We build welding equipment to order, each machine for one pipe shop, and expect to sell about 40 of these stations a year. Our customers weld butt joints in short pipe runs, and now and then a heavy fabricated part. They want one welder to make a steady bead without carrying the torch round the joint.

The product is a pipe welding station: a light column and boom that holds a machine torch, beside a tilting positioner that grips and turns the work. It is a mid-priced machine, so cost matters, but not ahead of a steady arc. It stands indoors among spatter and grinding dust. An overhead crane loads the work.

The welder needs the controls within reach beside the arc. Nothing may drop when power fails. A stop on either machine must stop both. Welding current must stay out of bearings and gears.

| Need | Target or limit |
|---|---|
| Work on positioner | 1500 kg, centre of mass 150 mm off the face and 150 mm off axis |
| Load at boom end | 70 kg |
| Pipe gripped, outside diameter | 100 to 350 mm |
| Welding speed at pipe surface | 120 to 350 mm/min |
| Weave width | up to 50 mm |
| Torch tip above floor | 0.7 to 1.7 m |
| Torch from column centre | out to 1.7 m, travel at least 1.0 m |
| Fine hand adjustment, up and across | at least 80 mm each |
| Tilt | at least 120°, including face level for loading |
| Positioner height setting | at least 250 mm range |
| Highest point, any position | 2.7 m |
| Mass, whole station | 2000 kg |
| Purge hose along the turning axis | 16 mm |
| Standard machine torch | 35 mm barrel, 400 A |
| Supplies in the bay | 115 V single-phase and 400 V three-phase, 16 A each |

**Design reasoning**

**What the loads come to**

- Boom fully out: 70 kg × 9.81 × 1.6 m = 1.1 kN m at the column. Boom, head and tray bring this to about 2.0 kN m by estimate.
- Tilting: the table face lies 199 mm from the tilt axis, so the work's centre is √(349² + 150²) = 380 mm away. That gives 1500 × 9.81 × 0.38 = 5.6 kN m, or about 6.3 with table and chuck.
- Turning: 1500 × 9.81 × 0.15 = 2.2 kN m.
- Table speed: 350/(π × 100) = 1.1 rpm at most and 120/(π × 350) = 0.11 rpm at least.

**Two machines, not one frame**

A common frame would fix the torch's place over the work, but it would be over 2 m wide and awkward to deliver. I use two floor-anchored machines and accept lining them up on site. The manipulator stands on a 710 × 790 × 70 plate of about 305 kg. The positioner's legs reach forward to 30 mm beyond the load's worst centre, so neither machine relies on its anchors alone against the rated load.

**A column that doesn't nod**

The column is a 130 × 130 × 10 tube. Stress is only about 12 MPa; stiffness decides. With the boom high and fully out, column bending lowers the torch by about 3 mm. A 100 × 100 × 8 tube would give over 7 mm.

A counterweight would spare the lift motor, but 220 kg of steel in the 110 mm bore is 2.3 m long, longer than the tube. The lift is therefore a rack with a braked gearmotor. A separate centrifugal catch has its own pinion in that rack. It brakes with 150 N m / 27 mm = 5.6 kN against 2.2 kN of weight and needs no power.

Four V rollers, 350 mm apart in height, carry the carriage. Two of them take about 2.0/0.35 = 5.7 kN each, on paired 6004 bearings. Eccentrics remove their play.

A four-point ball ring carries the swivel. A lined shoe locks it at any angle: 6.4 kN × 0.4 × 142 mm = 360 N m.

**A boom guided on its back**

The boom is a 110 × 110 × 8 tube, 1720 mm long. An 80 mm tube would bend nearly three times as much, and its back couldn't take two rails and a rack. The guide blocks stand 217 mm apart between centres, so 70 kg alone puts 5.3 kN on the outer pair. Boom, head and tray raise that to an estimated 9.4 kN, on two 27 kN blocks set in milled shoulders.

The control tray hangs on the boom and travels with the torch. Run inwards, it would trap the welder against the carriage. Sensors stop the boom after 680 mm of its inward travel unless the tray is swung 70° out.

**Head and weave**

Two screw slides of 100 mm and a trim slide of 60 mm set the torch by hand. A stepper with a 30:1 worm swings it ±10°. At 193 mm from pivot to electrode tip, the weave is 2 × 193 × sin 10° = 67 mm. A phenolic plate insulates the head.

**Tilt, turn and grip**

Driving a trunnion directly would need a 6.3 kN m reducer. A half-wheel sector, cut from a 114-tooth circle, and a 19-tooth pinion cut this to about 1.1 kN m. The 70 mm trunnions run in bronze bushes.

The body hangs on two 70 × 140 × 8 posts. With the load off centre, one post sees 14.7 kN × 0.884 m × 0.67 = 8.7 kN m, about 90 MPa before dead weight. Powered height adjustment loses to pins, since the crane is there anyway: three settings, 140 mm apart.

A slewing ring with an outer gear carries the table. A three-jaw chuck centres pipe with one key; T-slots take everything else. Current leaves through a brass spindle and two 200 A brushes in insulated holders, which keeps it out of the ring. The spindle's 20 mm bore passes the purge hose.

| Axis | Needs | Drive gives |
|---|---|---|
| Lift | 220 kg, 2.2 kN | 4.4 kN, 0.9 m/min |
| Boom | friction: 17 kN on the blocks × 0.01 = 0.17 kN | 500 N, self-locking |
| Weave | torch and 4 kg at the clamp, about 3.7 N m before hose drag | 4 N m |
| Tilt | 6.3 kN m | 7.9 kN m |
| Rotation | 2.2 kN m | 2.5 kN m, 1.4 rpm |

**Making forty a year**

Patterns for castings would be spread over too few machines. Cut plate and hollow section are welded, and the faces that matter are machined afterwards.

| Pieces | Material | Process and what it asks |
|---|---|---|
| Base | S235 | flame cut, drilled, tapped |
| Column, boom, legs, positioner posts | S355 tube | sawn, welded; S235 guide pads left thick for milling |
| Carriage plate | S355 | laser cut; block seats milled |
| Body sides, drive wall | S355 | laser cut; bores cut in line after welding |
| Racks, sector | C45 | teeth cut, then induction hardened; dowel areas stay soft |
| Pinions, trunnions | 42CrMo4 | turned; pinions hobbed |
| Table | S355 | flame cut, slots milled, face ground |
| Chuck body; jaws | S355; 42CrMo4 | milled |
| Slides | 6061 | milled; rod bores reamed in line |
| Spindle, brush holders | brass | turned; milled |
| Covers, electrical boxes | DC01 | laser cut, folded |

Gearmotors, slewing rings, guide rails, fall catch, torch, drives and safety relays are bought.

**Cables and stops**

Two loops hang beside the column and feed the carriage. A spring reel keeps the boom's cable taut. Return leads hang in a loop inside the positioner. A link lead joins the stop circuits: any stop removes torque from the four main drives, sets three brakes, cuts the weave and opens the weld-enable contact.

**Assembly and service**

1. Bolt the finished column to its ring on the base.
2. Lower the carriage over the rails, then fit catch, lift drive and top stop.
3. Feed in the boom; add its drive, cover, head and tray.
4. Weld and bore the positioner, pin the body to its posts, and fit the tilt drive.
5. Hang the head on its trunnions; add table and chuck.
6. Wire up, then test earth, limits and stops.

The trunnions unbolt from outside, and the chuck comes off with three bolts.

**Check against the brief**

| Target | Verdict |
|---|---|
| 1500 kg | tilting met by calculation when bolted to the table, 6.3 of 7.9 kN m; turning not shown: rotation has only 13% in hand, before the ring's friction, which must be worked out before release; if it takes up the margin, a stronger gearmotor is needed |
| 70 kg on boom | met by calculation: 9.4 kN on two 27 kN blocks, 2.2 of the lift's 4.4 kN |
| Pipe 100 to 350 mm | met, 90 to 410 |
| Welding speed | top met; smooth running at 0.11 rpm to be tested |
| Weave 50 mm | swing met, 67; torque not shown, as hose drag has only 0.3 N m left: measure it, or fit a stronger stepper |
| Tip 0.7 to 1.7 m | met, 0.54 to 1.92 |
| Reach 1.7 m, travel 1.0 m | met, 1.90 and 1.20; the last 520 mm inwards needs the tray swung out |
| Hand adjustment 80 mm | met, 100 of travel on each axis |
| Tilt 120° | met, 135°, from level to 45° below horizontal |
| Height range 250 mm | met, 280 over three settings, by crane |
| 2.7 m | met, about 2.41 at the top of the tray's post |
| 2000 kg | met by estimate, 1620 |
| Purge hose 16 mm | met, 20 bore; a rotary coupling isn't included |
| Torch 35 mm, 400 A | barrel fits; two 200 A brushes leave no spare for uneven sharing, so larger ones must be chosen; heating to be tested |
| Supplies | met for the motors, 5 + 0.7 = 5.7 A DC and 2.7 + 1.9 = 4.6 A; separate inlets, each feeding a 16 A breaker. A welding set at 400 A × 34 V = 13.6 kW exceeds the 11 kW of 16 A: ask the buyer for its supply |
| No drop, common stop, controls in reach, current kept out of bearings and gears | provided; to be tested |
| Spatter and dust | column box, slewing rings and guide blocks are sealed, and the positioner's cabinet is cooled through IP54 filters; racks, tilt sector, V rails and head slides lie open and still need covers or wipers |
| Cost | not costed; needs a priced parts list and the buyer's target price |

The chuck is weaker than the table. On a 140 mm pipe it slips at an estimated 1300 N m of overhang, which 1500 kg reaches only 88 mm beyond the grip. To keep work from dropping, the chuck is rated so that overhang and pull along the pipe together take no more than half of what slips. A 100 mm pipe slips at about 1300 × 100/140 = 930 N m, or 14 kN along it, so from 100 mm the limit is 400 N m with 300 kg: at the worst tilt, 26° down, 360/930 + 1.3/14 = 0.48. From 140 mm it is 500 N m with 400 kg: at 36° down, 405/1300 + 2.3/14 = 0.48. Larger pipe slips later, but keeps that limit. Both limits are for work centred on the pipe's axis. An elbow that puts 300 kg 100 mm off it also twists the pipe in the jaws: a 100 mm pipe turns at 14 kN × 50 mm = 700 N m, so this takes another 294/700 = 0.42. Such work belongs on the T-slots; the plate doesn't say so yet, and must before release. A plate on the positioner's right side gives both limits, and the 100 N m on the chuck key that they rest on. A pull test on 100 and 140 mm pipe must confirm them before release. Long or heavy work needs a pipe stand or the T-slots. Sensing the work under the boom is missed: the welder must watch it while holding the pendant button. Where a sensor can guard torch, tray and boom against work of any shape, and how early it must stop lift, boom and tilt, has still to be worked out; the model has no such sensor.

design.py (build123d, millimetres) builds the pieces and their assembly, and ends with product, the parts list, where each made piece names the folder of its shop programs. Part 1 of 6:

FILE: design.py
"""Pipe welding station: a light column and boom beside a 1.5 t tilting positioner with a three-jaw chuck."""

import functools
import re
from collections import Counter, namedtuple
from math import acos, asin, atan, cos, degrees, pi, radians, sin, sqrt, tan

from build123d import *


# Base and tread plate; the origin is on the floor under the column
BASE_W, BASE_D, BASE_T, BASE_R = 710, 790, 70, 50
EYE_X, EYE_Y, ANCHOR_X, ANCHOR_D = 265, 350, 307, 18
TREAD_T, TREAD_INSET, TREAD_BORE, TREAD_EYE_D, TREAD_ANCHOR_D = 3, 5, 314, 44, 20
TREAD_PITCH, TREAD_BAR_L, TREAD_BAR_W, TREAD_BAR_H = 50, 26, 4, 1.5
TREAD_SCREW_X, TREAD_SCREW_Y = 325, 200

# Swivel
DRUM_D, DRUM_WALL, FLANGE_T, SKIRT_H = 330, 8, 25, 53
SEAT_D, SEAT_T, SEAT_BORE, PILOT_H = 298, 22, 100, 3
SLEW_OD, SLEW_ID, SLEW_TRACK, SLEW_RING_H, SLEW_H = 249, 143, 195, 34, 40
SLEW_INNER_PCD, SLEW_OUTER_PCD, SLEW_BOLTS, SLEW_CLOCK = 165, 227, 8, 12
NIPPLE_ANGLES, NIPPLE_H, GREASE_R = (264, 276), 14, 119
LOCK_R, LOCK_ANGLE, LOCK_HUB_D, LOCK_HUB_H, LEVER_H, LEVER_D, LEVER_L, LEVER_STUD, LOCK_TIP_H = 142, -31, 32, 66, 50, 12, 128, 14, 4
SHOE_W, SHOE_ARC, SHOE_T, LINING_T, SHOE_PIN_SPREAD, SHOE_PIN_D, SHOE_PIN_IN, LOCK_TURN = 19, 30, 25, 3, 22, 10, 15, 60
SEAT_TOP = BASE_T + SEAT_T
FLANGE_Z = SEAT_TOP + SLEW_H - PILOT_H
FOOT_Z = FLANGE_Z + FLANGE_T

# Column
HEIGHT, COLUMN, COLUMN_WALL, COLUMN_R, CAP_T = 2370, 130, 10, 15, 5  # all hollow sections are hot finished, EN 10210, with corners of 1.5 walls
GUSSET_W, GUSSET_H, GUSSET_T = 90, 250, 10
RAIL_Z, RAIL_W, RAIL_H, RAIL_BEVEL, PAD_T, PAD_STOCK, RAIL_PITCH, RAIL_SCREWS = 300, 25, 13, 7.5, 10, 12, 180, 12
RAIL_L, RAIL_Y = HEIGHT - RAIL_Z, (RAIL_W - COLUMN) / 2
LIFT_MODULE, LIFT_TEETH, LIFT_RACK, LIFT_RACK_H, LIFT_RACK_TEETH, RACK_TIP_X = 3, 18, 25, 30, 207, -63
RACK_SCREW_IN, RACK_PITCH, RACK_SCREWS, RACK_DOWEL_PITCH = 21, 235, 9, 1640
STOP_LEG, STOP_T, STOP_W, STOP_X, STOP_SCREW_H, STOP_SCREW_PITCH, LOW_STOP_Z, STOP_ROOT_R, STOP_TOE_R = 60, 10, 52, 10, 38, 26, 222, 14, 5
STRIKER_L, STRIKER_W, STRIKER_T, STRIKER_RAMP, STRIKER_TOE, STRIKER_X = 95, 20, 12, 45, 3, 14
STRIKER_HOLES, LOW_STRIKER_Z, TOP_STRIKER_Z = (11, 33), 288, 1860
CREEP_STRIKER_T = 8  # the upper one works only the first of the lift switch's two steps

# Carriage; its sizes run from the middle of the plate's lower back edge
CARRIAGE_W, CARRIAGE_H, CARRIAGE_D, CARRIAGE_T, CARRIAGE_Y, CARRIAGE_Z, COVER_T = 410, 423, 195, 15, -95, 750, 2
COVER_SCREW_X, COVER_PLAY = 185, 1
ROLLER_X, ROLLER_HEIGHTS, ROLLER_D, ROLLER_W = 120, (40, 390), 77, 32
ROLLER_SEAT, ECCENTRIC, ECCENTRIC_D, ECCENTRIC_FLANGE_D, ECCENTRIC_FLANGE_T, BUFFER_DROP = 41.98, 1.5, 24, 38, 8, 35
LIFT_PINION_H, LIFT_PINION_W, LIFT_PINION_L, LIFT_HUB, LIFT_SHAFT_D, LIFT_SHAFT_L, LIFT_KEY_L, LIFT_PLATE_T = 108, 25, 49, 44, 25, 53, 40, 10
LIFT_PLATE_HOLES, LIFT_FLANGE_PCD, SPIGOT_D = ((-80, -36), (-80, 50), (68, 50), (68, 20)), 100, 70
SHROUD_W, SHROUD_REACH, SHROUD_T, SHROUD_HOLES = 90, 20, 25, ((-37, -34), (-37, 138))
LIFT_PINION_X = RACK_TIP_X + LIFT_MODULE - LIFT_MODULE * LIFT_TEETH / 2
RACK_Z = CARRIAGE_Z + LIFT_PINION_H - 60 * pi * LIFT_MODULE
CATCH_D, CATCH_L, CATCH_SPIGOT, CATCH_FLANGE_T, CATCH_HOLES = 76, 135, 62, 8, ((-51, 0), (51, 0))
CATCH_RISE = 11 * pi * LIFT_MODULE
CATCH_AT = LIFT_PINION_X, LIFT_PINION_H + CATCH_RISE
REEL_AT, REEL_D, REEL_OFF, REEL_W, REEL_HOLES = (-148, 285), 110, 28, 48, ((0, 89), (0, 105))
CABLE_ARM_L, CABLE_ARM_FOOT, CABLE_ARM_T, CABLE_ARM_W, CABLE_ARM_H, GRIP_REACHES = 120, 50, 5, 30, 80, (105, 78)
SWITCH_T, SWITCH_HOLE_PITCH, SWITCH_TRAVEL, LIFT_SWITCH_H, LIFT_SWITCH_DROP, LIFT_SWITCH_THROW = 16, 25, 2, 71, 96, 8
CARRIAGE_GLANDS, LEAD_HOLES, TERMINAL_AT, BOND_AT = ((178, 170), (178, 130), (-172, 222)), ((-192, 190), (30, 220), (178, 220)), (30, 180), (74, 158)
UNDER_BOOM, LOWEST, HIGHEST = 1003, 749, 2134
TOP_STOP_Z = HEIGHT - STOP_LEG
PLUNGER_REACH, PLUNGER_TRIP = 57, 1
TOP_SWITCH_H = TOP_STOP_Z - (HIGHEST - UNDER_BOOM) - CARRIAGE_Z + PLUNGER_TRIP - PLUNGER_REACH  # it trips on the top stop, 4 before the cover would meet that

# Boom; heights run from its centre line
BOOM, BOOM_WALL, BOOM_R, BOOM_X, BOOM_L, END_PLATE_T, END_PLATE_REACH = 110, 8, 12, -1133, 1720, 12, 125
BOOM_OUT, BOOM_IN = 460, 760  # the hard stops; the sensors end the 1200 stroke 10 before each. Fully in, the post clamp stays 25 from the carriage (ISO 13854)
TRAY_ZONE, TRAY_PARK = 230, -70  # so far in, the tray is 100 from the carriage; the boom goes on only with the tray swung out so far
GUIDE_H, GUIDE_RAIL_H, GUIDE_HEIGHTS, GUIDE_X, GUIDE_L, GUIDE_PITCH, GUIDE_SCREWS = 30, 17.5, (37, -8), -945, 1515, 60, 25  # size 20 profile rail
BLOCK_L, BLOCK_W, BLOCK_HOLES, BLOCK_SEAT, BLOCK_SEAT_L = 78, 44, (18, 16), 4, 82
BOOM_STOP_W, BOOM_STOP_T, STRIP_W, STRIP_STOCK, STRIP_T, STRIP_RIB, PLUG_PITCH = 16, 25, 70, 8, 4, 3, 120
ZONE_SENSOR_X, FLAG_H, FLAG_L, FLAG_W, FLAG_T, FLAG_PITCH = 100, -50, 700, 12, 5, 215
JUNCTION_X, JUNCTION_H, JUNCTION_HOLES = -1055, -12, ((-45, -12), (45, -12))
BOOM_MODULE, BOOM_TEETH, BOOM_RACK_W, BOOM_RACK_H, BOOM_RACK_TEETH, BOOM_RACK_DROP = 2, 20, 20, 40, 201, 71
BOOM_RACK_SCREW_IN, BOOM_RACK_PITCH, BOOM_RACK_SCREWS = 33, 200, 7
BOOM_PINION_X, BOOM_PINION_W, BOOM_PINION_L, BOOM_HUB, BOOM_SHAFT_D, BOOM_SHAFT_L, BOOM_KEY_L = 120, 18, 27, 30, 14, 39, 22
BOOM_PLATE_T, BOOM_PLATE_W, BOOM_RISER_H, BOOM_RISER_DROP, BOOM_MOTOR_HOLES = 8, 70, 33, 48, 22
BOOM_Y, BOOM_Z = CARRIAGE_Y - CARRIAGE_T + BLOCK_SEAT - GUIDE_H - STRIP_T - BOOM / 2, UNDER_BOOM + BOOM / 2
BLOCK_XS = (GUIDE_X + BOOM_IN + BLOCK_L / 2, GUIDE_X + GUIDE_L - BOOM_OUT - BLOCK_L / 2)
BOOM_PINION_H = BOOM_Z - BOOM_RACK_DROP + BOOM_MODULE - BOOM_MODULE * BOOM_TEETH / 2 - CARRIAGE_Z
BOOM_RACK_X = BOOM_PINION_X - 127 * pi * BOOM_MODULE
GUIDE_MIDDLE, GUIDE_SPREAD, FLAG_X = sum(GUIDE_HEIGHTS) / 2, GUIDE_HEIGHTS[0] - GUIDE_HEIGHTS[1], ZONE_SENSOR_X - TRAY_ZONE

# Welding head
Slide = namedtuple("Slide", "length width height wall floor pocket corner travel saddle_w axis rod rod_y screw journal collar_d collar_h recess nut bush bush_l fixing tapped")
MAIN = Slide(length=200, width=90, height=36, wall=14, floor=8, pocket=78, corner=6.5, travel=100, saddle_w=64, axis=21, rod=10, rod_y=22, screw=10,
             journal=14, collar_d=24, collar_h=22, recess=20, nut=14, bush=12, bush_l=15, fixing=((-11, -22), (-11, 22), (11, -22), (11, 22)), tapped=((-22, -11), (-22, 11), (22, -11), (22, 11)))
TRIM = Slide(length=140, width=50, height=58, wall=12, floor=34, pocket=42, corner=4.5, travel=60, saddle_w=33, axis=43, rod=6, rod_y=11, screw=6,
             journal=9, collar_d=16, collar_h=14, recess=12.5, nut=9, bush=8, bush_l=10, fixing=((-20, -10), (-20, 10)), tapped=((-10, 0), (10, 0)))
SADDLE_PROUD, UPRIGHT_SET, CROSS_SET, TRIM_SET, TRIM_RISE = 2, -8, 30, -25, 20
RECESS_DEPTH, NUT_WEB = 6, 3
HUB_D, HUB_L, HUB_NECK_D, HUB_NECK_L, HUB_SCREW_Y = 90, 41, 70, 11, 25
INSULATOR_W, INSULATOR_H, INSULATOR_T, ADAPTOR_T, ADAPTOR_HOLES = 80, 96, 15, 15, (16, 38)
POINTER_AT, POINTER_T, POINTER_DROP, POINTER_D, POINTER_L = (-52, 18), 20, 30, 8, 85
HOOK_T, HOOK_W, HOOK_LEG, HOOK_SLANT, HOOK_ANGLE, HOOK_TOP, HOOK_SPACER = 4, 70, 90, 58, 20, 58, 24
HOOK_Y, HOOK_SCREW_RISE, HOOK_SCREW_H, HOOK_SCREW_PITCH = 90, 30, 18, 40
OSC, OSC_WALL, OSC_BELOW, OSC_ABOVE, OSC_DROP, OSC_CAP_T, OSC_PORT, OSC_MOTOR_HOLES, BEARING_CAP_T = 56, 5, 70, 80, 60, 5, 23.5, 15, 10
OSC_SOCKETS, WEAVE_SWING = ((-13, 0), (13, 0)), 10
TORCH_ARM_T, TORCH_ARM_L, TORCH_D, TORCH_CLAMP_W, TORCH_CLAMP_T, TORCH_SCREW_Y, TORCH_EAR = 10, 70, 35, 48, 30, 18, 37
TORCH_SLOPE, NECK_D, NECK_R, NECK_DROP, NOZZLE_L = 8, 16, 45, 138, 49
HOLDER_W, HOLDER_H, HOLDER_DROP, WIRE_GUIDE_Y, WIRE_GUIDE_D, HOLDER_KNOBS = 30, 70, 128, 25, 6, (12, 60)
WIRE_GUIDE_L, WIRE_GUIDE_R, WIRE_GUIDE_BEND, WIRE_GUIDE_TIP = 108, 20, 30, 18

# Post, tray and controls
POST_X, POST_OFF, POST_D, POST_TOP, ARM_Z, ARM_D, ARM_WALL, ARM_L, ARM_STUB = -1040, 40, 45, 1275, 838, 50, 4, 715, 35
CABLE_BUSH_D = ARM_D - 2 * ARM_WALL
CLAMP_W, CLAMP_H, CLAMP_FOOT, CLAMP_R, CLAMP_EAR_W, CLAMP_EAR_L, CLAMP_SCREW_Y, CLAMP_HOLES, SLIT = 100, 60, 12, 31, 28, 54, 44, (41, 17), 3
COLLAR_R, COLLAR_T, LOBE_R, LOBE_ARC, TRAY_SENSOR_T, TRAY_SENSOR_HOLES = 29, 15, 33.5, 80, 5.5, ((-15, 0), (15, 0))
TRAY_SWING, TRAY_SLOPE, TRAY_L, TRAY_D, TRAY_T, TRAY_AT = -16, 32, 600, 256, 3, (348, 40)
SADDLE_XS, SADDLE_W, SADDLE_T, SADDLE_RISE, SADDLE_SCREW_Y = (130, 560), 84, 15, 32, 32
REMOTE_W, REMOTE_D, REMOTE_H, REMOTE_AT, REMOTE_ROWS, BOX_SCREW_PITCH = 198, 238, 46, (187, 58), (2, 50), 150
CONTROL_L, CONTROL_D, CONTROL_H, CONTROL_WALL, CONTROL_FLOOR, CONTROL_END_T, CONTROL_AT = 204, 186, 74, 10, 5, 3, (503, 82)
PANEL_Z, PANEL_T, PANEL_GROOVE, CONTROL_PORTS = 62, 2, 3, (10, 52)
PANEL_DISPLAY, PANEL_KNOBS = (-14, 2), ((28, 26), (55, 26), (46, -20))
PANEL_TOGGLES, PANEL_BUTTONS = ((-8, -55), (26, -55), (60, -55)), tuple((-74, y) for y in (-51, -19, 13, 45))
SOCKET_YS, SOCKET_H, CONTROL_GLAND_X, HANDLE_PITCH, HANDLE_H = (-50, -20, 10, 36), 34, -79, 150, 52
BOARD_L, BOARD_W, BOARD_T, BOARD_HOLES, STANDOFF_H = 130, 56, 1.6, (60, 23), 8
RELAY_PLUGS = ((-56, 0), (-47, -21), (-47, 21), (47, -21), (47, 21), (56, 0))  # each lies beside a standoff

# Electrical boxes; each has two rails with a 25 wiring lane between them, and a bay beside them for board, sockets, isolator and buttons
Enclosure = namedtuple("Enclosure", "w h d fixing rail rail_x rail_ys unit_xs drive_xs board glands sockets isolator buttons")
COLUMN_BOX = Enclosure(w=250, h=250, d=136, fixing=((30, -100), (30, 100)), rail=182, rail_x=30, rail_ys=(55, -55), unit_xs=(-31, 11, 60, 97), drive_xs=(-18, 50, 97), board=(-92, 40),
                       glands=((-104, 26), (-70, 26)), sockets=((-104, 62), (-70, 62), (-87, 96)), isolator=(60, 85), buttons=((-87, -70), (-87, -20)))  # width and inside
CABINET = Enclosure(w=300, h=420, d=170, fixing=((0, -140), (0, 60)), rail=204, rail_x=44, rail_ys=(120, -40), unit_xs=(-18, 34, 80, 120), drive_xs=(-9, 68, 121), board=(-105, 20),
                    glands=((-20, 45), (20, 45)), sockets=((-125, 45), (-90, 45), (-55, 45)), isolator=(55, 100), buttons=((-100, 165), (-100, 110)))
BOX_T, LID_D, BOX_X, BOX_Z, BOX_PLATE_T, BOX_PLATE_RIM = 1.5, 22, 30, 1370, 6, 6
LID_PLAY, LID_GAP, GASKET_W, GASKET_T = 0.6, 3.5, 8, 5  # the foam is squeezed 30 %
DIN_SCREW_IN, LID_SCREW_X, LID_SCREW_IN, EARTH_IN, EARTH_Z, WIRE_BEND = 6, 60, 10, 16, 80, 12
FITTING_D, BUTTON_BACK, ISOLATOR_BACK, INLET_D, INLET_AT, VENT_D, VENT_Y, VENT_Z, VENT_HUB, VENT_CRUSH, FAN_L = 22, 38, 40, 50, (-100, 108), 92, 150, 75, 32, 0.1, 40
PENDANT_W, PENDANT_H, PENDANT_T, PENDANT_Z, PENDANT_AT, MAGNET_D, MAGNET_T = 70, 190, 45, 950, (200, 130), 40, 8
BREAKER, MAIN_BREAKER, CONTACTOR, TERMINAL_STRIP, SAFETY_RELAY = (36, 80, 76), (54, 80, 76), (45, 77, 90), (24, 70, 56), (22.5, 94, 121)  # width, height and depth
POWER_SUPPLY, CABINET_SUPPLY, DC_DRIVE, INVERTER, TERMINAL_LEDGE, TERMINAL_Z = (45, 75, 91), (32, 125, 102), (62, 90, 100), (72, 143, 130), 18, 50

# Positioner frame; x runs from its centre line
POSITIONER_X, LEG_X, LEG_Y, LEG_L, LEG_W, LEG_H, LEG_WALL, LEG_R = -1465, 410, 25, 1100, 180, 100, 8, 12
BEAM_WALL, BEAM_R, LEG_ANCHOR_IN = 6, 9, 60
CROSS_YS = (690, 1035)
STAND_X, STAND_Y, STAND_W, STAND_D, STAND_WALL, STAND_R, STAND_H = 445, 970, 70, 140, 8, 12, 730
STAND_GUSSET_W, STAND_GUSSET_H = 70, 128
SLEEVE_Z, SLEEVE_H, SLEEVE_WALL, SLEEVE_PLAY, SLEEVE_R = 235, 310, 7, 3, 10.5
SLEEVE_SHIM_W, SLEEVE_SHIM_H, SLEEVE_SHIM_T = 50, 50, 2.5
PIN_Z, PIN_D, PIN_GRIP_D, PIN_GRIP_L, PIN_L, HEIGHT_STEP, HEIGHT_STEPS = 385, 28, 32, 66, 125, 140, 3
PIN_SHANK, PIN_CLIP_AT, PIN_CLIP_D, PIN_CLIP_OUT = PIN_D - 0.2, 114.5, 4, 55
LUG_Z, LUG_H, LUG_W, LUG_T, LUG_EYE_D, LUG_EYE_H, JAM_Z = 456, 244, 88, 16, 46, 195, 498
SLEEVE_W, SLEEVE_D = (v + 2 * (SLEEVE_WALL + SLEEVE_PLAY) for v in (STAND_W, STAND_D))

# Positioner body; its outlines run back and up from the trunnions
TRUNNION_Y, TRUNNION_Z, TRUNNION_D, TRUNNION_L, TRUNNION_FLANGE_D, TRUNNION_FLANGE_T, TRUNNION_PCD = 435, 715, 70, 85, 130, 12, 102
SIDE_T = 20
SIDE_X = STAND_X - SLEEVE_W / 2 - SIDE_T
SIDE_OUTLINE = ((-130, -65), (400, -595), (695, -595), (695, 0), (200, 0), (60, 70), (-75, 70), (-130, 15))
BEAM_BACK, BEAM_DROPS = 690, (55, 540)
RATING_W, RATING_H, RATING_T, RATING_AT = 120, 60, 1, (290, -50)
WALL_X = -145
WALL_OUTLINE = ((160, -350), (385, -575), (510, -575), (510, -450), (425, -420), (425, -200), (510, -130), (510, -20), (440, -20), (320, -125), (160, -150))
REAR_W, REAR_H, REAR_T, REAR_SCREW_PITCH, REAR_BOX_AT, REAR_CABLE_AT, RETURN_AT, RETURN_NECK = 740, 540, 6, 330, (-165, 115), (-165, -165), (70, 148), 30
TILT_MODULE, TILT_TEETH, SECTOR_TEETH, SECTOR_T, SECTOR_PCD, TILT_PINION_W, TILT_PINION_ANGLE = 6, 19, 114, 40, 216, 50, -40
TILT_SHAFT_D, TILT_JOURNAL, TILT_SLEEVE_D, TILT_SPIGOT, TILT_BOX_W, TILT_FLANGE_PCD, TILT_BUSH_D, TILT_BUSH_PCD, TILT_BUSH_FLANGE = 50, 42, 70, 90, 155, 165, 60, 80, 8
TILT_PINION_L, TILT_HUB, TILT_FLOAT, TILT_SHAFT_L, TILT_KEY_L, TILT_KEY_AT = 74, 80, 1.5, 194, 160, 82
NIP_GUARD_L, NIP_GUARD_W, NIP_GUARD_H, NIP_GUARD_HOLES = 122, 140, 88, ((40, -50), (40, 50))
TILT_UP, TILT_DOWN, TILT_CAM_ANGLE, TILT_CAM_LEAD, TILT_SWITCH_R = 90, 45, -45, 7, 123
TILT_OVERRUN, TILT_STOP_R, TILT_STOP_ANGLE, TILT_STOP_L, TILT_STOP_W, TILT_STOP_T, STOP_PIN_D, SECTOR_DOWEL_D = 2, 280, -20, 60, 40, 25, 25, 16
TILT_CENTRES = TILT_MODULE * (TILT_TEETH + SECTOR_TEETH) / 2

# Tilt head; z runs from the trunnions toward the table
HEAD_BEAM, HEAD_BEAM_WALL, HEAD_BEAM_R, HEAD_BEAM_L, CHEEK_D, CHEEK_T = 140, 12, 18, 570, 260, 20
BOSS_D, BOSS_L, BUSH_D, BUSH_L, BUSH_FLANGE, SHIM_T = 120, 90, 80, 60, 3.8, 1
HEAD_PLATE_R, HEAD_PLATE_T, WING_X, WING_Y = 232, 25, (60, 358), (125, 355)
RING_ID, RING_TRACK, RING_H, RING_STEP, RING_INNER_PCD, RING_OUTER_PCD, RING_BOLTS = 265, 344, 50, 6, 300, 386, 8
RING_SEAT_D, JIG_PCD = 350, 400
TURN_MODULE, TURN_TEETH, RING_TEETH, TURN_PINION_W, TURN_PINION_ANGLE, TURN_SHAFT_D, TURN_FLANGE_PCD = 5, 17, 85, 44, 50, 35, 150
TURN_PINION_L, TURN_HUB, TURN_KEY_L = 65, 62, 56
GUARD_T, GUARD_H, GUARD_FROM, GUARD_ARC, GUARD_SCREWS = 2, 87, 77, 313, (100, 190, 280, 10)
SHIELD_L, SHIELD_YS, APRON_L, APRON_X, SHIELD_SCREW_PITCH = 116, (294, 182), 150, 282, 60
HOOD_D, HOOD_H, HOOD_FRONT, HOOD_SCREW_PITCH = 270, 115, 159, 110
TABLE_HUB_D, TABLE_HUB_T, TABLE_PCD, SPINDLE_D, SPINDLE_PILOT_D, SPINDLE_L, SPINDLE_PCD, PURGE_D = 416, 22, 160, 50, 60, 260, 78, 20
BRUSH_T, BRUSH_W, BRUSH_R, BRUSH_L, BRUSH_SPRING_L, BRUSH_GAP, BRUSH_HOLDER, BRUSH_SCREW_AT, BRUSH_LUG_AT = 25, 32, 6.5, 30, 23, 3, (80, 64, 44), (30, 24), (66, 18)
BRUSH_PAD_T, BRUSH_PAD_RIM, BRUSH_SLEEVE_D, BRUSH_SLEEVE_FLANGE = 4, 5, 9, 3
TURN_CENTRES = TURN_MODULE * (TURN_TEETH + RING_TEETH) / 2
RING_Z = HEAD_BEAM / 2 + HEAD_PLATE_T - PILOT_H

# Table and chuck; z runs from the table's face
TABLE_D, TABLE_T, TABLE_CLOCK, SLOTS, SLOT_FROM, SLOT_TO, SLOT_EYE_D = 920, 35, 2, 6, 105, 400, 48
SLOT_W, SLOT_NECK, TEE_W, TEE_H = 18, 18, 30, 12  # DIN 650 T-slot for M16
CHUCK_R, CHUCK_ARM_W, CHUCK_BACK_T, CHUCK_FLANK, CHUCK_TOP, CHUCK_FACE_T, CHUCK_WAIST = 305, 90, 25, 85, 100, 12, 120
CHUCK_FLARE, EAR_AT, EAR_D, CHUCK_BOLT_R, ARMS, KEY_ANGLE = ((210, 52), (110, 86)), (232, 60), 54, 122, (90, 210, 330), 150
BACK_SCREW_R, FACE_SCREW_RS, FACE_SCREW_Y, END_CAP_T, END_SCREW_Y = 265, (130, 200, 270), 37, 15, 31
CAVITY_R, CHANNEL_FROM, CHANNEL_W, CHANNEL_FLOOR, SCREW_Z, JAW_SCREW, JOURNAL_D, JAW_NUT_D = 75, 100, 36, 44, 62, 20, 12, 34
BEVEL_MODULE, BEVEL_TEETH, CROWN_TEETH, BEVEL_FACE, BEVEL_PIN_R, SHAFT_END_R, PIVOT_D = 2.5, 16, 48, 15, 67, 48, 30
JAW_L, JAW_W, JAW_FOOT_W, JAW_FOOT_H, JAW_H, JAW_PITCH, JAW_HOLES = 256, 44, 58, 14, 38, 48, 5
TOP_JAW_W, TOP_JAW_STEP = 38, 26
TENON_D, TENON_L, TENON_PLAY = 14, 7, 0.1
SERRATION_PITCH, SERRATION_DEPTH, NUT_SOCKET, THRUST_D, THRUST_T, THRUST_SEAT_T, SPIGOT_IN, SPIGOT_OUT = 4, 1.5, 24, 28, 11, 3.5, 6, 14
KEY_SQUARE, KEY_SQUARE_L, KEY_JOURNAL, KEY_PIN_D = 17, 20, 16, 6  # for a 17 square socket wrench, DIN 79
KEY_D, KEY_R, KEY_BAR_R, KEY_BAR_L, KEY_STUD, KEY_SEAT = 24, 258, 242, 71, 8.5, 16
PIPE_D, PIPE_WALL, PIPE_L, SEAM_FROM_END = 140, 14, 485, 148
JAW_Z, JAW_NUT_R = CHUCK_TOP - JAW_FOOT_H, PIPE_D / 2 + 1.5 * JAW_PITCH

# Standard sizes
PITCH = {3: 0.5, 4: 0.7, 5: 0.8, 6: 1, 8: 1.25, 10: 1.5, 12: 1.75, 14: 2, 16: 2, 20: 2.5, 24: 3}
CLEAR = {3: 3.4, 4: 4.5, 5: 5.5, 6: 6.6, 8: 9, 10: 11, 12: 13.5, 16: 17.5}
CAP_HEAD = {3: 5.5, 4: 7, 5: 8.5, 6: 10, 8: 13, 10: 16, 12: 18, 16: 24}
COUNTERBORE = {3: 6.5, 4: 8, 5: 10, 6: 11, 8: 15, 10: 18, 12: 20, 16: 26}
BUTTON_HEAD = {3: 5.7, 4: 7.6, 5: 9.5, 6: 10.5, 8: 14}
CLINCH_D = 5.4  # the hole for an M4 clinch nut
STAR_KNOB = {25: 16, 40: 25, 50: 32}  # DIN 6336: height
FLATS = {5: 8, 6: 10, 8: 13, 10: 16, 12: 18, 16: 24}
KEYS = {14: (5, 5, 2.3), 25: (8, 7, 3.3), 35: (10, 8, 3.3), 50: (14, 9, 3.8)}  # DIN 6885: width, height, depth in the hub
RUN, PRESS, K6, BACKLASH = 0.06, 0.03, 0.01, 0.06  # play, interference and a k6 shaft's excess on a diameter; backlash as a share of the module

S235, S355, DC01, C45, CRMO = "mild steel S235", "structural steel S355", "steel DC01", "steel C45", "alloy steel 42CrMo4"
AL, AL_SHEET, AL_PROFILE, BRONZE, BRASS = "aluminium 6061-T6", "aluminium 5052-H32", "aluminium 6063-T6", "phosphor bronze", "brass C360"
RED, YELLOW, PALE, BLACK, BLUE = "#c8102e paint", "#f0a018 paint", "#deded6 paint", "black paint", "#2f6fae paint"
GREY, DARK, STEEL, ZINC, ALU, PLASTIC = "#77797a paint", "blackened steel", "steel", "zinc steel", "aluminium", "black plastic"

UP, DOWN, LEFT, RIGHT, FRONT, BACK = (0, 0, 1), (0, 0, -1), (-1, 0, 0), (1, 0, 0), (0, -1, 0), (0, 1, 0)
STANDING, HANGING = (Align.CENTER, Align.CENTER, Align.MIN), (Align.CENTER, Align.CENTER, Align.MAX)
CUT = Mode.SUBTRACT


# ---------------------------------------------------------------- parts list

PIECES, FEATURES, DRAWING = {}, {}, []
Bore = namedtuple("Bore", "kind at along d depth through pitch sink")


def piece(name, **entry):
    """Enters a piece in the parts list, and keeps its holes, threads and stock for its cam.py."""
    def enter(build):
        @functools.cache
        @functools.wraps(build)
        def make():
            DRAWING.append(FEATURES.setdefault(name, {"holes": [], "threads": []}))
            part = build()
            threads = DRAWING.pop()["threads"]
            PIECES[name] = {**entry, "threads": threads} if threads else entry
            part.label = name
            return part
        return make
    return enter


def made(name, material, finish, **more):
    return piece(name, folder=name.lower().replace(" ", "_"), material=material, finish=finish, **more)


def bought(name, what, finish, grams, material="steel", **more):
    return piece(name, bought=what, finish=finish, grams=grams, material=material, **more)


# ---------------------------------------------------------------- places and patterns

def at(x, y, z, up=UP, along=None):
    """A place whose z points up and whose x points along."""
    return Location(Plane((x, y, z), x_dir=along or {RIGHT: BACK, LEFT: FRONT}.get(up, RIGHT), z_dir=up))


def spots(points, z, up=UP):
    return [at(x, y, z, up) for x, y in points]


def polar(r, angle):
    return r * cos(radians(angle)), r * sin(radians(angle))


def bolt_circle(pcd, count, clock=0, centre=(0, 0)):
    return shifted([polar(pcd / 2, clock + 360 * k / count) for k in range(count)], *centre)


def shifted(points, dx, dy):
    return [(x + dx, y + dy) for x, y in points]


def corners(x, y):
    return [(-x, -y), (x, -y), (x, y), (-x, y)]


def row(middle, pitch, count):
    return [middle + pitch * (k - (count - 1) / 2) for k in range(count)]


def radial(r, angle, z):
    return Rot(0, 0, angle) * at(r, 0, z, RIGHT)


# ---------------------------------------------------------------- features

def block(x0, x1, y0, y1, z0, z1, r=0, mode=Mode.ADD):
    """A rectangle with corner radius r, extruded from z0 to z1."""
    with BuildSketch(Plane.XY.offset(z0)) as outline:
        with Locations(((x0 + x1) / 2, (y0 + y1) / 2)):
            RectangleRounded(x1 - x0, y1 - y0, r) if r else Rectangle(x1 - x0, y1 - y0)
    extrude(outline.sketch, z1 - z0, mode=mode)


def pad(w, d, z0, z1, r=0, mode=Mode.ADD):
    block(-w / 2, w / 2, -d / 2, d / 2, z0, z1, r, mode)


def boss(d, z0, z1, place=Location(), mode=Mode.ADD):
    with Locations(place * Pos(0, 0, z0)):
        Cylinder(d / 2, z1 - z0, align=STANDING, mode=mode)


def hexagon(flats, z0, z1, mode=Mode.ADD):
    with BuildSketch(Plane.XY.offset(z0)) as outline:
        RegularPolygon(flats / 2, 6, major_radius=False)
    extrude(outline.sketch, z1 - z0, mode=mode)


def prism(points, height, plane=Plane.XY, r=0, mode=Mode.ADD):
    """A polygon with corner radius r, extruded from a plane."""
    with BuildSketch(plane) as outline:
        Polygon(*points, align=None)
        if r:
            fillet(outline.vertices(), r)
    extrude(outline.sketch, height, dir=plane.z_dir, mode=mode)


def turned(*points):
    """A half section (diameter, z) revolved about z: down the outside, then up the bore."""
    DRAWING[-1]["profile"] = points
    with BuildSketch(Plane.XZ) as half:
        Polygon(*[(d / 2, z) for d, z in points], align=None)
    revolve(half.sketch, Axis.Z)


def stock(length, **section):
    """A sawn length of bar, tube or profile, from z = 0 up."""
    DRAWING[-1]["stock"] = (section, length)
    w, h, d, wall, r = (section.get(size) for size in ("w", "h", "d", "wall", "r"))
    with BuildSketch() as end:
        match section["type"]:
            case "rect":
                Rectangle(w, h)
            case "round":
                Circle(d / 2)
            case "tube":
                Circle(d / 2)
                Circle(d / 2 - wall, mode=CUT)
            case "box":
                RectangleRounded(w, h, r)
                RectangleRounded(w - 2 * wall, h - 2 * wall, r - wall, mode=CUT)
            case "angle":
                Polygon((0, 0), (w, 0), (w, wall), (wall, wall), (wall, h), (0, h), align=None)
            case "polygon":
                Polygon(*section["outline"], align=None)
                for hole in section.get("holes", ()):
                    Polygon(*hole, align=None, mode=CUT)
    extrude(end.sketch, length, dir=UP)


def thread(d, z0, z1, male=True, pitch=None, place=Location()):
    ends = [[round(v, 3) for v in (place * Pos(0, 0, z)).position] for z in (z0, z1)]
    DRAWING[-1]["threads"].append({"male": male, "d": d, "pitch": pitch or PITCH[d], "from": ends[0], "to": ends[1]})


def hole(kind, places, d, depth, through=True, pitch=0, sink=0):
    """Holes that go in at each place against its z. A blind one ends in the drill's point unless it is flat."""
    core = d - pitch - 0.3 * (kind == "ream")
    below = 0 if through else {"tap": 2 * pitch, "ream": 1}.get(kind, 0)
    point = 0 if through or kind == "flat" else 0.3 * core
    section = [(0, 0), *([(sink / 2, 0), (d / 2, (d - sink) / 2)] if sink else [(d / 2, 0)]), (d / 2, -depth)]
    section += [(core / 2, -depth), (core / 2, -depth - below)] * bool(below) + [(0, -depth - below - point)]
    tool = Solid.revolve(Face(Wire.make_polygon([(r, 0, z) for r, z in section])), 360, Axis.Z)
    with Locations(*places):
        add(tool, mode=CUT)
    DRAWING[-1]["holes"] += [Bore(kind, tuple(p.position), tuple(-p.z_axis.direction), d, depth, through, pitch, sink) for p in places]


def drill(places, d, depth, through=True):
    hole("drill", places, d, depth, through)


def ream(places, d, depth, through=True):
    hole("ream", places, d, depth, through)


def tap(places, size, depth, through=True, pitch=None):
    hole("tap", places, size, depth, through, pitch or PITCH[size])
    for place in places:
        thread(size, 0, -depth, False, pitch, place)


def countersink(places, size, depth):
    hole("drill", places, CLEAR[size], depth, sink=round(2.24 * size + 0.05, 1))


def counterbore(places, size, depth, sunk=None):
    drill(places, CLEAR[size], depth)
    hole("flat", places, COUNTERBORE[size], sunk or size + 1, False)


def pan_sizes(w, d, t, sides):
    """How far a folded tray's outside, its flat floor and the ends of its walls reach toward each side."""
    edge = {a: (d if a % 180 else w) / 2 for a in (0, 90, 180, 270)}
    return edge, {a: v - 2 * t * (a in sides) for a, v in edge.items()}, {a: v - (t + 0.3) * (a in sides) for a, v in edge.items()}


def pan(w, d, height, t, sides=(0, 90, 180, 270)):
    """Sheet on z = 0, w by d outside, folded up with an inner radius t on the sides that face these angles."""
    DRAWING[-1]["pan"] = (w, d, height, t, sides)
    bend, (edge, flat, wall) = 2 * t, pan_sizes(w, d, t, sides)
    block(-flat[180], flat[0], -flat[270], flat[90], 0, t)
    for a in sides:
        before, after = (a - 90) % 360, (a + 90) % 360
        with BuildSketch(Plane(Rot(0, 0, a) * at(flat[a], flat[after], bend, FRONT))) as corner:
            Circle(bend)
            Circle(t, mode=CUT)
            Rectangle(bend, bend, align=(Align.MIN, Align.MAX), mode=Mode.INTERSECT)
        extrude(corner.sketch, flat[before] + flat[after])
        with Locations(Rot(0, 0, a) * Pos(edge[a] - t, -wall[before], bend)):
            Box(t, wall[before] + wall[after], height - bend, align=Align.MIN)


def tooth_half_angle(module, teeth, r):
    """Half the angle, in radians, that a 20 degree involute tooth takes at radius r."""
    pressure, involute = radians(20), lambda a: tan(a) - a
    base = module * teeth / 2 * cos(pressure)
    return (pi / 2 - BACKLASH) / teeth + involute(pressure) - involute(acos(min(base / r, 1)))


def tooth_flank(module, teeth):
    """(radius, half angle) up one flank: the root curve that the hob's rounded tip leaves, then the involute."""
    pressure, pitch_r, corner = radians(20), module * teeth / 2, 0.2 * module
    sunk = 1.25 * module - corner
    aside = module * (pi / 4 + BACKLASH / 2) - sunk * tan(pressure) - corner / cos(pressure)
    flank = []
    for a in map(radians, (0, 20, 38, 52, 61, 66, 70)):
        x, y = sunk * tan(a) + corner * sin(a), pitch_r - sunk - corner * cos(a)
        flank.append((sqrt(x * x + y * y), pi / teeth - atan(x / y) + (sunk * tan(a) - aside) / pitch_r))
    radii = [flank[-1][0] + (pitch_r + module - flank[-1][0]) * share for share in (0.12, 0.3, 0.5, 0.75, 1)]
    return [(r, degrees(a)) for r, a in flank + [(r, tooth_half_angle(module, teeth, r)) for r in radii]]


def gear_outline(module, teeth):
    """A spur gear's face, with a gap on +x."""
    flank, step, edges = tooth_flank(module, teeth), 360 / teeth, []
    (root, toe), (tip, land) = flank[0], flank[-1]
    for middle in row(180, step, teeth):
        rising, falling = ([Vector(polar(r, middle + side * a)) for r, a in flank[::-side]] for side in (-1, 1))
        edges += [Edge.make_spline(rising), Edge.make_three_point_arc(*(polar(tip, middle + side * land) for side in (-1, 0, 1))),
                  Edge.make_spline(falling), Edge.make_line(falling[-1], polar(root, middle + step - toe))]
    return Face(Wire(edges))


def cut_teeth(module, teeth, z0, z1):
    DRAWING[-1]["gear"] = (module, teeth, z0, z1)
    extrude(Pos(0, 0, z0) * gear_outline(module, teeth), z1 - z0, dir=UP, mode=Mode.INTERSECT)


def mesh_angle(angle, wheel_teeth, pinion_teeth):
    """How a pinion that stands at this angle from a wheel is turned to mesh with it."""
    return angle + 180 + (180 + angle * wheel_teeth) / pinion_teeth


def keyway(bore, z0, z1, twin=False):
    key_w, _, key_depth = KEYS[bore]
    reach = bore / 2 + key_depth
    block(-reach * twin, reach, -key_w / 2, key_w / 2, z0, z1, mode=CUT)


def pinion(module, teeth, width, bore, hub, length, set_screw=0, twin=False):
    """A turned blank with teeth, a hub above them and a DIN 6885 keyway, or two, through both."""
    tip = module * (teeth + 2)
    turned((bore + 1, length), (hub - 1, length), (hub, length - 0.5), (hub, width), (tip - 1, width), (tip, width - 0.5), (tip, 0.5), (tip - 1, 0), (bore + 1, 0), (bore, 0.5), (bore, length - 0.5))
    cut_teeth(module, teeth, 0, length)
    keyway(bore, 0, length, twin)
    if set_screw:
        tap([radial(hub / 2, 180, (width + length) / 2)], set_screw, (hub - bore) / 2 + 1)


def keyseat(d, middle, length, angle=0):
    key_w, key_h, key_depth = KEYS[d]
    with BuildSketch(Plane(Rot(0, 0, angle) * at(d / 2 + key_depth - 0.3 - key_h, 0, middle, RIGHT, UP))) as seat:
        SlotOverall(length, key_w)
    extrude(seat.sketch, key_h, mode=CUT)


def rack(module, teeth, height, width):
    """A bar along z with teeth on its +x side."""
    pitch, slope = pi * module, tan(radians(20))
    stock(teeth * pitch, type="rect", w=height, h=width)
    half = pitch / 4 + BACKLASH * module / 2
    mouth, floor = half + module * slope, half - 1.25 * module * slope
    gap = [(0, -mouth), (-2.25 * module, -floor), (-2.25 * module, floor), (0, mouth)]
    gaps = [p for k in range(teeth) for p in shifted(gap, height / 2, (k + 0.5) * pitch)]
    prism([(height, 0), (height, teeth * pitch), *reversed(gaps)], 2 * width, Plane.XZ.offset(-width), mode=CUT)


def bevel_teeth(teeth, mate):
    """Straight bevel teeth about z, with the apex at the origin."""
    cone = atan(teeth / mate)
    reach, virtual = BEVEL_MODULE * teeth / 2 / sin(cone), teeth / cos(cone)
    back = BEVEL_MODULE * virtual / 2
    flank = [(r * cos(a) - back, r * sin(a)) for r in (back + k * BEVEL_MODULE for k in (-1.5, -0.5, 0, 0.5, 0.95)) for a in [tooth_half_angle(BEVEL_MODULE, virtual, r)]]
    heel = [Vector(reach * sin(cone) + h * cos(cone), w, reach * cos(cone) - h * sin(cone)) for h, w in flank + [(h, -w) for h, w in reversed(flank)]]
    tooth = Solid.make_loft([Wire.make_polygon([p * share for p in heel]) for share in (1, 1 - BEVEL_FACE / reach)], ruled=True)
    with PolarLocations(0, teeth):
        add(tooth)


def bent_rod(points, d, r, bore=0):
    with BuildLine() as path:
        FilletPolyline(*points, radius=r)
    with BuildSketch(Plane(points[0], z_dir=Vector(points[1]) - Vector(points[0]))) as section:
        Circle(d / 2)
        if bore:
            Circle(bore / 2, mode=CUT)
    sweep(section.sketch, path.wire())


def finned_motor(place, d, length, cowl):
    """Flange, ribbed frame and fan cowl, along the place's z."""
    with BuildSketch(Plane(place)) as frame:
        Circle(d / 2 - 10)
        with PolarLocations(d / 2 - 9, 20, 9):
            Rectangle(12, 4)
    extrude(frame.sketch, length - cowl)
    boss(d, 0, 12, place)
    boss(d, length - cowl, length - 12, place)
    with Locations(place * Pos(0, 0, length - 12)):
        Cone(d / 2, d / 2 - 14, 12, align=STANDING)


# ---------------------------------------------------------------- standard parts

def screw(name, code, finish=DARK):
    standard, size, length = re.fullmatch(r"(\w+) M(\d+)x(\d+)", code).groups()
    d, length = int(size), int(length)

    @piece(name, bought=code, finish=finish)
    def make():
        with BuildPart() as part:
            boss(d, -length, 0)
            if standard == "ISO4762":
                turned((0, d), (0.9 * CAP_HEAD[d], d), (CAP_HEAD[d], 0.9 * d), (CAP_HEAD[d], 0), (0, 0))
                hexagon(0.8 * d, 0.45 * d, d, CUT)
            elif standard == "ISO7380":
                turned((0, 0.55 * d), (0.45 * BUTTON_HEAD[d], 0.55 * d), (0.8 * BUTTON_HEAD[d], 0.33 * d), (BUTTON_HEAD[d], 0.08 * d), (BUTTON_HEAD[d], 0), (0, 0))
                hexagon(0.6 * d, 0.2 * d, d, CUT)
            elif standard == "ISO10642":
                turned((0, 0), (2.24 * d, 0), (d, -0.62 * d), (0, -0.62 * d))
                hexagon(0.6 * d, -0.44 * d, 0, CUT)
            elif standard == "ISO4017":
                hexagon(FLATS[d], 0, 0.63 * d)
            elif standard == "ISO4026":
                hexagon(0.5 * d, -0.47 * d, 0, CUT)
        return part.part
    return make()


def nut(name, code, d, height):
    @piece(name, bought=code)
    def make():
        with BuildPart() as part:
            hexagon(FLATS[d], 0, height)
            boss(d, 0, height, mode=CUT)
        return part.part
    return make()


def ring(name, code, outside, bore, height, **more):
    """A washer, dowel pin, rod, spring or bearing ring."""
    @piece(name, bought=code, **more)
    def make():
        with BuildPart() as part:
            boss(outside, *sorted((0, height)))
            if bore:
                boss(bore, 0, height, mode=CUT)
        return part.part
    return make()


def toothed_washer(name):
    return ring(name, "toothed lock washer DIN 6798 A M5", 10, 5.3, 1, finish=ZINC, material="steel")


def ground_rod(name, d, length):
    return ring(name, f"hardened and ground guide rod {d} h6 x {length}", d, 0, length, finish="chrome", material="steel")


def hard_dowel(name, d, length, tight):
    return ring(name, f"hardened dowel pin ISO 8734 {d} x {length}, ground {tight} oversize", d + tight, 0, length, finish=STEEL, material="steel")


def key(name, d, length):
    """A parallel key, as it lies in a shaft of diameter d along z."""
    key_w, key_h, key_depth = KEYS[d]

    @bought(name, f"parallel key DIN 6885 A {key_w}x{key_h}x{length}", STEEL, round(key_w * key_h * length * 0.0075))
    def make():
        with BuildPart() as part:
            with BuildSketch(Plane(at(d / 2 + key_depth - 0.3 - key_h, 0, 0, RIGHT, UP))):
                SlotOverall(length, key_w)
            extrude(amount=key_h)
        return part.part
    return make()


def star_knob(name, d, size, stud=0, finish=PLASTIC):
    """A lobed knob on z = 0, tapped or with a stud."""
    height = STAR_KNOB[d]

    @bought(name, f"star knob DIN 6336 {d}, " + (f"with screw M{size}x{stud}" if stud else f"tapped M{size}"), finish, d, "aluminium" if finish == ALU else "PA6")
    def make():
        with BuildPart() as part:
            with BuildSketch(Plane.XY.offset(0.62 * height)):
                Circle(d / 2)
                with PolarLocations(0.57 * d, 7):
                    Circle(0.15 * d, mode=CUT)
            extrude(amount=0.38 * height)
            chamfer(part.faces().sort_by(Axis.Z)[-1].edges(), 0.03 * d)
            turned((0, 0.62 * height), (0.7 * d, 0.62 * height), (0.4 * d, 0.4 * height), (0.4 * d, 0), (0, 0))
            if stud:
                boss(size, -stud, 0)
                thread(size, 0, -stud)
            else:
                tap([at(0, 0, 0, DOWN)], size, 1.6 * size, False)
        return part.part
    return make()


def ball_knob(name, d, size, finish):
    @bought(name, f"ball knob DIN 319 {d}, steel bush M{size}", finish, d // 2, "bakelite")
    def make():
        with BuildPart() as part:
            with Locations((0, 0, 0.4 * d)):
                Sphere(d / 2)
            split(bisect_by=Plane.XY)
            hole("flat", [at(0, 0, 0, DOWN)], size, 1.5 * size, False)
            thread(size, 2, 1.5 * size, False)
        return part.part
    return make()


def panel_part(name, what, finish, neck, wall, *front, behind=14):
    """A button, socket or switch in a wall whose face is z = 0; its nut draws it up from behind."""
    @bought(name, what, finish, 2 * neck, "PA6")
    def make():
        with BuildPart() as part:
            turned((0, front[0][1]), *front, (neck, 0), (neck, -wall - behind), (0, -wall - behind))
            thread(neck, 0, -wall - behind, pitch=1)
        return part.part
    return make()


def panel_nut(name, neck):
    @bought(name, f"panel nut M{neck}x1", ZINC, 2)
    def make():
        with BuildPart() as part:
            hexagon(neck + 4, -2.5, 0)
            tap([Location()], neck, 2.5, pitch=1)
        return part.part
    return make()


def gland(name):
    @piece(name, bought="GLAND M16", finish=PLASTIC)
    def make():
        with BuildPart() as part:
            turned((10, 25), (15.2, 25), (21.2, 19), (21.2, 5.5), (15.2, 5.5), (15.2, 0), (16, 0), (16, -8), (10, -8))
            hexagon(19, 0, 3.5)
            boss(10, -8, 25, mode=CUT)
        return part.part
    return make()


@bought("Cable bush", "ribbed push-in cable grommet for a 42 hole", "black rubber", 8, "EPDM rubber")
def make_cable_bush():
    with BuildPart() as bush:
        turned((38, 2), (48, 2), (50, 0), (CABLE_BUSH_D, 0), (CABLE_BUSH_D, -9), (CABLE_BUSH_D - 2, -10), (36, -10), (36, 1))
    return bush.part


@bought("Standoff", "hexagon standoff M3x8, male and female", "brass", 2, "brass")
def make_standoff():
    with BuildPart() as standoff:
        hexagon(5.5, 0, STANDOFF_H)
        boss(3, -5, 0)
        thread(3, 0, -5)
        tap([Pos(0, 0, STANDOFF_H)], 3, 5.5, False)
    return standoff.part


# ---------------------------------------------------------------- base and swivel

TREAD_SCREWS = corners(TREAD_SCREW_X, TREAD_SCREW_Y)
SLEW_INNER_HOLES = bolt_circle(SLEW_INNER_PCD, SLEW_BOLTS)
SLEW_OUTER_HOLES = bolt_circle(SLEW_OUTER_PCD, SLEW_BOLTS, SLEW_CLOCK)
GREASE_PORTS = [polar(GREASE_R, a) for a in NIPPLE_ANGLES]
DRAINS = [(-40, 0), (40, 0)]
SHOE_PINS = [polar(LOCK_R, a) for a in row(270, SHOE_PIN_SPREAD, 2)]
NIPPLES = [radial(DRUM_D / 2, a, NIPPLE_H) for a in NIPPLE_ANGLES]


def tread_bars():
    """The middle and angle of each raised bar, clear of the drum and the corner holes."""
    clear = [((0, 0), DRUM_D / 2 + 16)] + [(p, TREAD_EYE_D / 2 + 23) for p in corners(EYE_X, EYE_Y)] + [(p, TREAD_ANCHOR_D / 2 + 23) for p in corners(ANCHOR_X, EYE_Y)]
    step = TREAD_PITCH // 2
    across, deep = ((size // 2 - step) // step for size in (BASE_W, BASE_D))
    bars = [(i * step, j * step, 135 if i % 2 else 45) for j in range(-deep, deep + 1) for i in range(-across, across + 1) if (i + j) % 2 == 0]
    return [(x, y, a) for x, y, a in bars if all(sqrt((x - u) ** 2 + (y - v) ** 2) > r for (u, v), r in clear)]


@made("Base", S235, RED)
def make_base():
    with BuildPart() as base:
        pad(BASE_W, BASE_D, 0, BASE_T, BASE_R)
        tap(spots(corners(EYE_X, EYE_Y), BASE_T), 24, BASE_T)  # for DIN 580 lifting eyes
        drill(spots(corners(ANCHOR_X, EYE_Y), BASE_T), ANCHOR_D, BASE_T)
        tap(spots(SLEW_INNER_HOLES, BASE_T), 10, 20, False)
        tap(spots(TREAD_SCREWS, BASE_T), 5, 12, False)
    return base.part


@made("Tread plate", AL_SHEET, ALU)
def make_tread_plate():
    with BuildPart(mode=Mode.PRIVATE) as bar:
        with BuildSketch():
            Rectangle(TREAD_BAR_L + 2 * TREAD_BAR_H, TREAD_BAR_W + 2 * TREAD_BAR_H)
        extrude(amount=TREAD_BAR_H, taper=45)
    with BuildPart() as plate:
        pad(BASE_W - 2 * TREAD_INSET, BASE_D - 2 * TREAD_INSET, 0, TREAD_T, BASE_R - TREAD_INSET)
        boss(TREAD_BORE, 0, TREAD_T, mode=CUT)
        drill(spots(corners(EYE_X, EYE_Y), TREAD_T), TREAD_EYE_D, TREAD_T)
        drill(spots(corners(ANCHOR_X, EYE_Y), TREAD_T), TREAD_ANCHOR_D, TREAD_T)
        drill(spots(TREAD_SCREWS, TREAD_T), CLEAR[5], TREAD_T)
        for z, mode in ((TREAD_T, Mode.ADD), (0, CUT)):  # the bars are embossed, not rolled
            with Locations(*[Location((x, y, z), a) for x, y, a in tread_bars()]):
                add(bar.part, mode=mode)
    return plate.part


@made("Swivel seat", S355, STEEL)
def make_swivel_seat():
    """Centres the slewing ring; its rim is the lock's brake track, and stays dry."""
    pilot, top = SLEW_ID - 0.1, SEAT_T + PILOT_H
    with BuildPart() as seat:
        turned((SEAT_BORE, top), (pilot - 1, top), (pilot, top - 0.5), (pilot, SEAT_T), (SEAT_D, SEAT_T), (SEAT_D, 0), (SEAT_BORE, 0))
        drill(spots(SLEW_INNER_HOLES, SEAT_T), CLEAR[10], SEAT_T)
    return seat.part


SLEW = "sealed four-point ball slewing bearing 249 x 143 x 40"


@bought("Swivel inner ring", SLEW, STEEL, 3500)
def make_swivel_inner_ring():
    with BuildPart() as inner:
        turned((SLEW_ID, SLEW_RING_H), (SLEW_TRACK, SLEW_RING_H), (SLEW_TRACK, 25), (SLEW_TRACK + 10, 20), (SLEW_TRACK, 15), (SLEW_TRACK, 0), (SLEW_ID + 2, 0), (SLEW_ID, 1))
        counterbore(spots(SLEW_INNER_HOLES, SLEW_RING_H), 10, SLEW_RING_H)
    return inner.part

@bought("Swivel outer ring", SLEW, STEEL, 4800)
def make_swivel_outer_ring():
    track, foot = SLEW_TRACK + RUN, SLEW_H - SLEW_RING_H
    with BuildPart() as outer:
        turned((track, SLEW_H), (SLEW_OD - 2, SLEW_H), (SLEW_OD, SLEW_H - 1), (SLEW_OD, foot), (track, foot), (track, 15), (track + 10, 20), (track, 25))
        tap(spots(SLEW_OUTER_HOLES, SLEW_H), 10, SLEW_RING_H)
        drill(spots(GREASE_PORTS, SLEW_H), 4, 18, False)
    return outer.part


@made("Column flange", S355, RED)
def make_column_flange():
    with BuildPart() as flange:
        boss(DRUM_D, 0, FLANGE_T)
        with BuildSketch():
            Circle((SLEW_OD + 0.1) / 2)
            Circle(SLEW_TRACK / 2 - 1, mode=CUT)
        extrude(amount=PILOT_H, mode=CUT)
        drill(spots(DRAINS, FLANGE_T), 6.6, FLANGE_T)
        drill(spots(SLEW_OUTER_HOLES, PILOT_H, DOWN), CLEAR[10], FLANGE_T - PILOT_H)
        tap([at(0, -LOCK_R, 0, DOWN)], 16, FLANGE_T)
        ream(spots(SHOE_PINS, 0, DOWN), SHOE_PIN_D, SHOE_PIN_IN, False)
        drill(spots(GREASE_PORTS, PILOT_H, DOWN), 4, NIPPLE_H - PILOT_H, False)
        drill(NIPPLES, 5, DRUM_D / 2 - GREASE_R + 4, False)
        tap(NIPPLES, 6, 9, False)
    return flange.part


@made("Drum skirt", S235, RED)
def make_drum_skirt():
    with BuildPart() as skirt:
        stock(SKIRT_H, type="tube", d=DRUM_D, wall=DRUM_WALL)
    return skirt.part


@bought("Grease nipple", "grease nipple DIN 71412 A M6", ZINC, 3)
def make_grease_nipple():
    with BuildPart() as nipple:
        turned((0, 10), (4, 10), (6.5, 7.5), (4.5, 5.5), (4.5, 3), (6, 3), (6, -6), (0, -6))
        hexagon(8, 0, 3)
        thread(6, 0, -6)
    return nipple.part


def shoe_arc(height):
    with BuildSketch(Plane(Rot(0, 0, 270 - SHOE_ARC / 2) * at(LOCK_R, 0, 0, FRONT))) as section:
        Rectangle(SHOE_W, height, align=(Align.CENTER, Align.MIN))
    revolve(section.sketch, Axis.Z, SHOE_ARC)


@made("Lock shoe", S355, DARK)
def make_lock_shoe():
    """Slides on two pins in the flange. 100 N on the lever presses it down with 6.4 kN: x 0.4 x 142 is 360 N m, or 245 N at the torch."""
    with BuildPart() as shoe:
        shoe_arc(SHOE_T)
        drill(spots(SHOE_PINS, SHOE_T), SHOE_PIN_D + 0.2, SHOE_T)
    return shoe.part


@bought("Lock lining", "moulded brake lining 3 thick, friction 0.4, cut to size", "#4a4038 plastic", 8, "bakelite")
def make_lock_lining():
    with BuildPart() as lining:
        shoe_arc(LINING_T)
    return lining.part


LOCK_SHANK = FOOT_Z - SEAT_TOP - LINING_T - SHOE_T - LOCK_TIP_H


@made("Lock spindle", C45, DARK)
def make_lock_spindle():
    with BuildPart() as spindle:
        turned((0, LOCK_HUB_H), (LOCK_HUB_D - 4, LOCK_HUB_H), (LOCK_HUB_D, LOCK_HUB_H - 2), (LOCK_HUB_D, 6), (LOCK_HUB_D - 2, 5), (16, 5), (16, 1.5 - LOCK_SHANK), (13, -LOCK_SHANK), (0, -LOCK_SHANK))
        thread(16, -LOCK_SHANK, 1)
        ream([at(0, 0, -LOCK_SHANK, DOWN)], 6, 11, False)
        tap([at(LOCK_HUB_D / 2, 0, LEVER_H, RIGHT)], LEVER_D, 18, False)
    return spindle.part


@made("Lock tip", BRASS, "brass")
def make_lock_tip():
    with BuildPart() as tip:
        turned((0, 10), (5, 10), (6 + PRESS, 9), (6 + PRESS, 0), (10, 0), (10, 0.5 - LOCK_TIP_H), (9, -LOCK_TIP_H), (0, -LOCK_TIP_H))
    return tip.part


@made("Lock lever", CRMO, DARK)
def make_lock_lever():
    with BuildPart() as lever:
        turned((0, LEVER_L), (8, LEVER_L), (10, LEVER_L - 1), (10, LEVER_L - LEVER_STUD), (LEVER_D, LEVER_L - LEVER_STUD), (LEVER_D, 1.5), (LEVER_D - 3, 0), (0, 0))
        thread(LEVER_D, 0, 17)
        thread(10, LEVER_L, LEVER_L - LEVER_STUD + 2)
    return lever.part


# ---------------------------------------------------------------- column

RAIL_HOLES = row(RAIL_L / 2, RAIL_PITCH, RAIL_SCREWS)
LIFT_RACK_L = LIFT_RACK_TEETH * pi * LIFT_MODULE
RACK_HOLES, RACK_DOWELS = row(LIFT_RACK_L / 2, RACK_PITCH, RACK_SCREWS), row(LIFT_RACK_L / 2, RACK_DOWEL_PITCH, 2)
STOPS = [at(STOP_X - STOP_W / 2, -COLUMN / 2, LOW_STOP_Z, RIGHT, FRONT), at(STOP_X + STOP_W / 2, -COLUMN / 2, TOP_STOP_Z, LEFT, FRONT)]
STOP_HOLES = [at(STOP_T, STOP_SCREW_H, z, RIGHT) for z in row(STOP_W / 2, STOP_SCREW_PITCH, 2)]
STRIKERS = [at(STRIKER_X, -COLUMN / 2, LOW_STRIKER_Z, FRONT, UP), at(STRIKER_X, -COLUMN / 2, TOP_STRIKER_Z, FRONT, DOWN)]


@made("Column", S355, RED)
def make_column():
    foot = Pos(0, 0, -FOOT_Z)
    under_rack = lambda heights: [foot * at(RACK_TIP_X + RACK_SCREW_IN, -COLUMN / 2, RACK_Z + z, FRONT) for z in heights]
    with BuildPart() as column:
        stock(HEIGHT - CAP_T - FOOT_Z, type="box", w=COLUMN, h=COLUMN, wall=COLUMN_WALL, r=COLUMN_R)
        tap(under_rack(RACK_HOLES), 6, COLUMN_WALL)
        ream(under_rack(RACK_DOWELS), 8, COLUMN_WALL)
        tap([foot * stop * spot * Pos(0, 0, -STOP_T) for stop in STOPS for spot in STOP_HOLES], 10, COLUMN_WALL)
        tap([foot * striker * Pos(x, 0, 0) for striker in STRIKERS for x in STRIKER_HOLES], 5, COLUMN_WALL)
        tap([foot * at(BOX_X - x, COLUMN / 2, BOX_Z + h, BACK) for x, h in COLUMN_BOX.fixing], 6, COLUMN_WALL)
    return column.part


@made("Column cap", S235, RED)
def make_column_cap():
    with BuildPart() as cap:
        pad(COLUMN, COLUMN, 0, CAP_T, COLUMN_R)
    return cap.part


@made("Column gusset", S235, RED)
def make_column_gusset():
    with BuildPart() as gusset:
        prism([(0, 0), (GUSSET_W, 0), (GUSSET_W, GUSSET_T), (GUSSET_T, GUSSET_H), (0, GUSSET_H)], GUSSET_T)
    return gusset.part


@made("Rail pad", S235, RED)
def make_rail_pad():
    face = PAD_T - PAD_STOCK / 2
    with BuildPart() as strip:
        stock(RAIL_L, type="rect", w=PAD_STOCK, h=RAIL_W)
        block(face, PAD_STOCK, -RAIL_W, RAIL_W, 0, RAIL_L, mode=CUT)  # milled parallel on the welded column
        tap([at(face, 0, z, RIGHT) for z in RAIL_HOLES], 5, PAD_T)
    return strip.part


@bought("Column rail", "hardened and ground V guide rail 25 x 13, 2070 long", STEEL, 4300)
def make_column_rail():
    half, shoulder = RAIL_W / 2, RAIL_H - RAIL_BEVEL
    with BuildPart() as rail:
        prism([(0, -half), (shoulder, -half), (RAIL_H, RAIL_BEVEL - half), (RAIL_H, half - RAIL_BEVEL), (shoulder, half), (0, half)], RAIL_L)
        drill([at(RAIL_H, 0, z, RIGHT) for z in RAIL_HOLES], CLEAR[5], RAIL_H)
        hole("flat", [at(RAIL_H, 0, z, RIGHT) for z in RAIL_HOLES], 9, 5.5, False)
    return rail.part
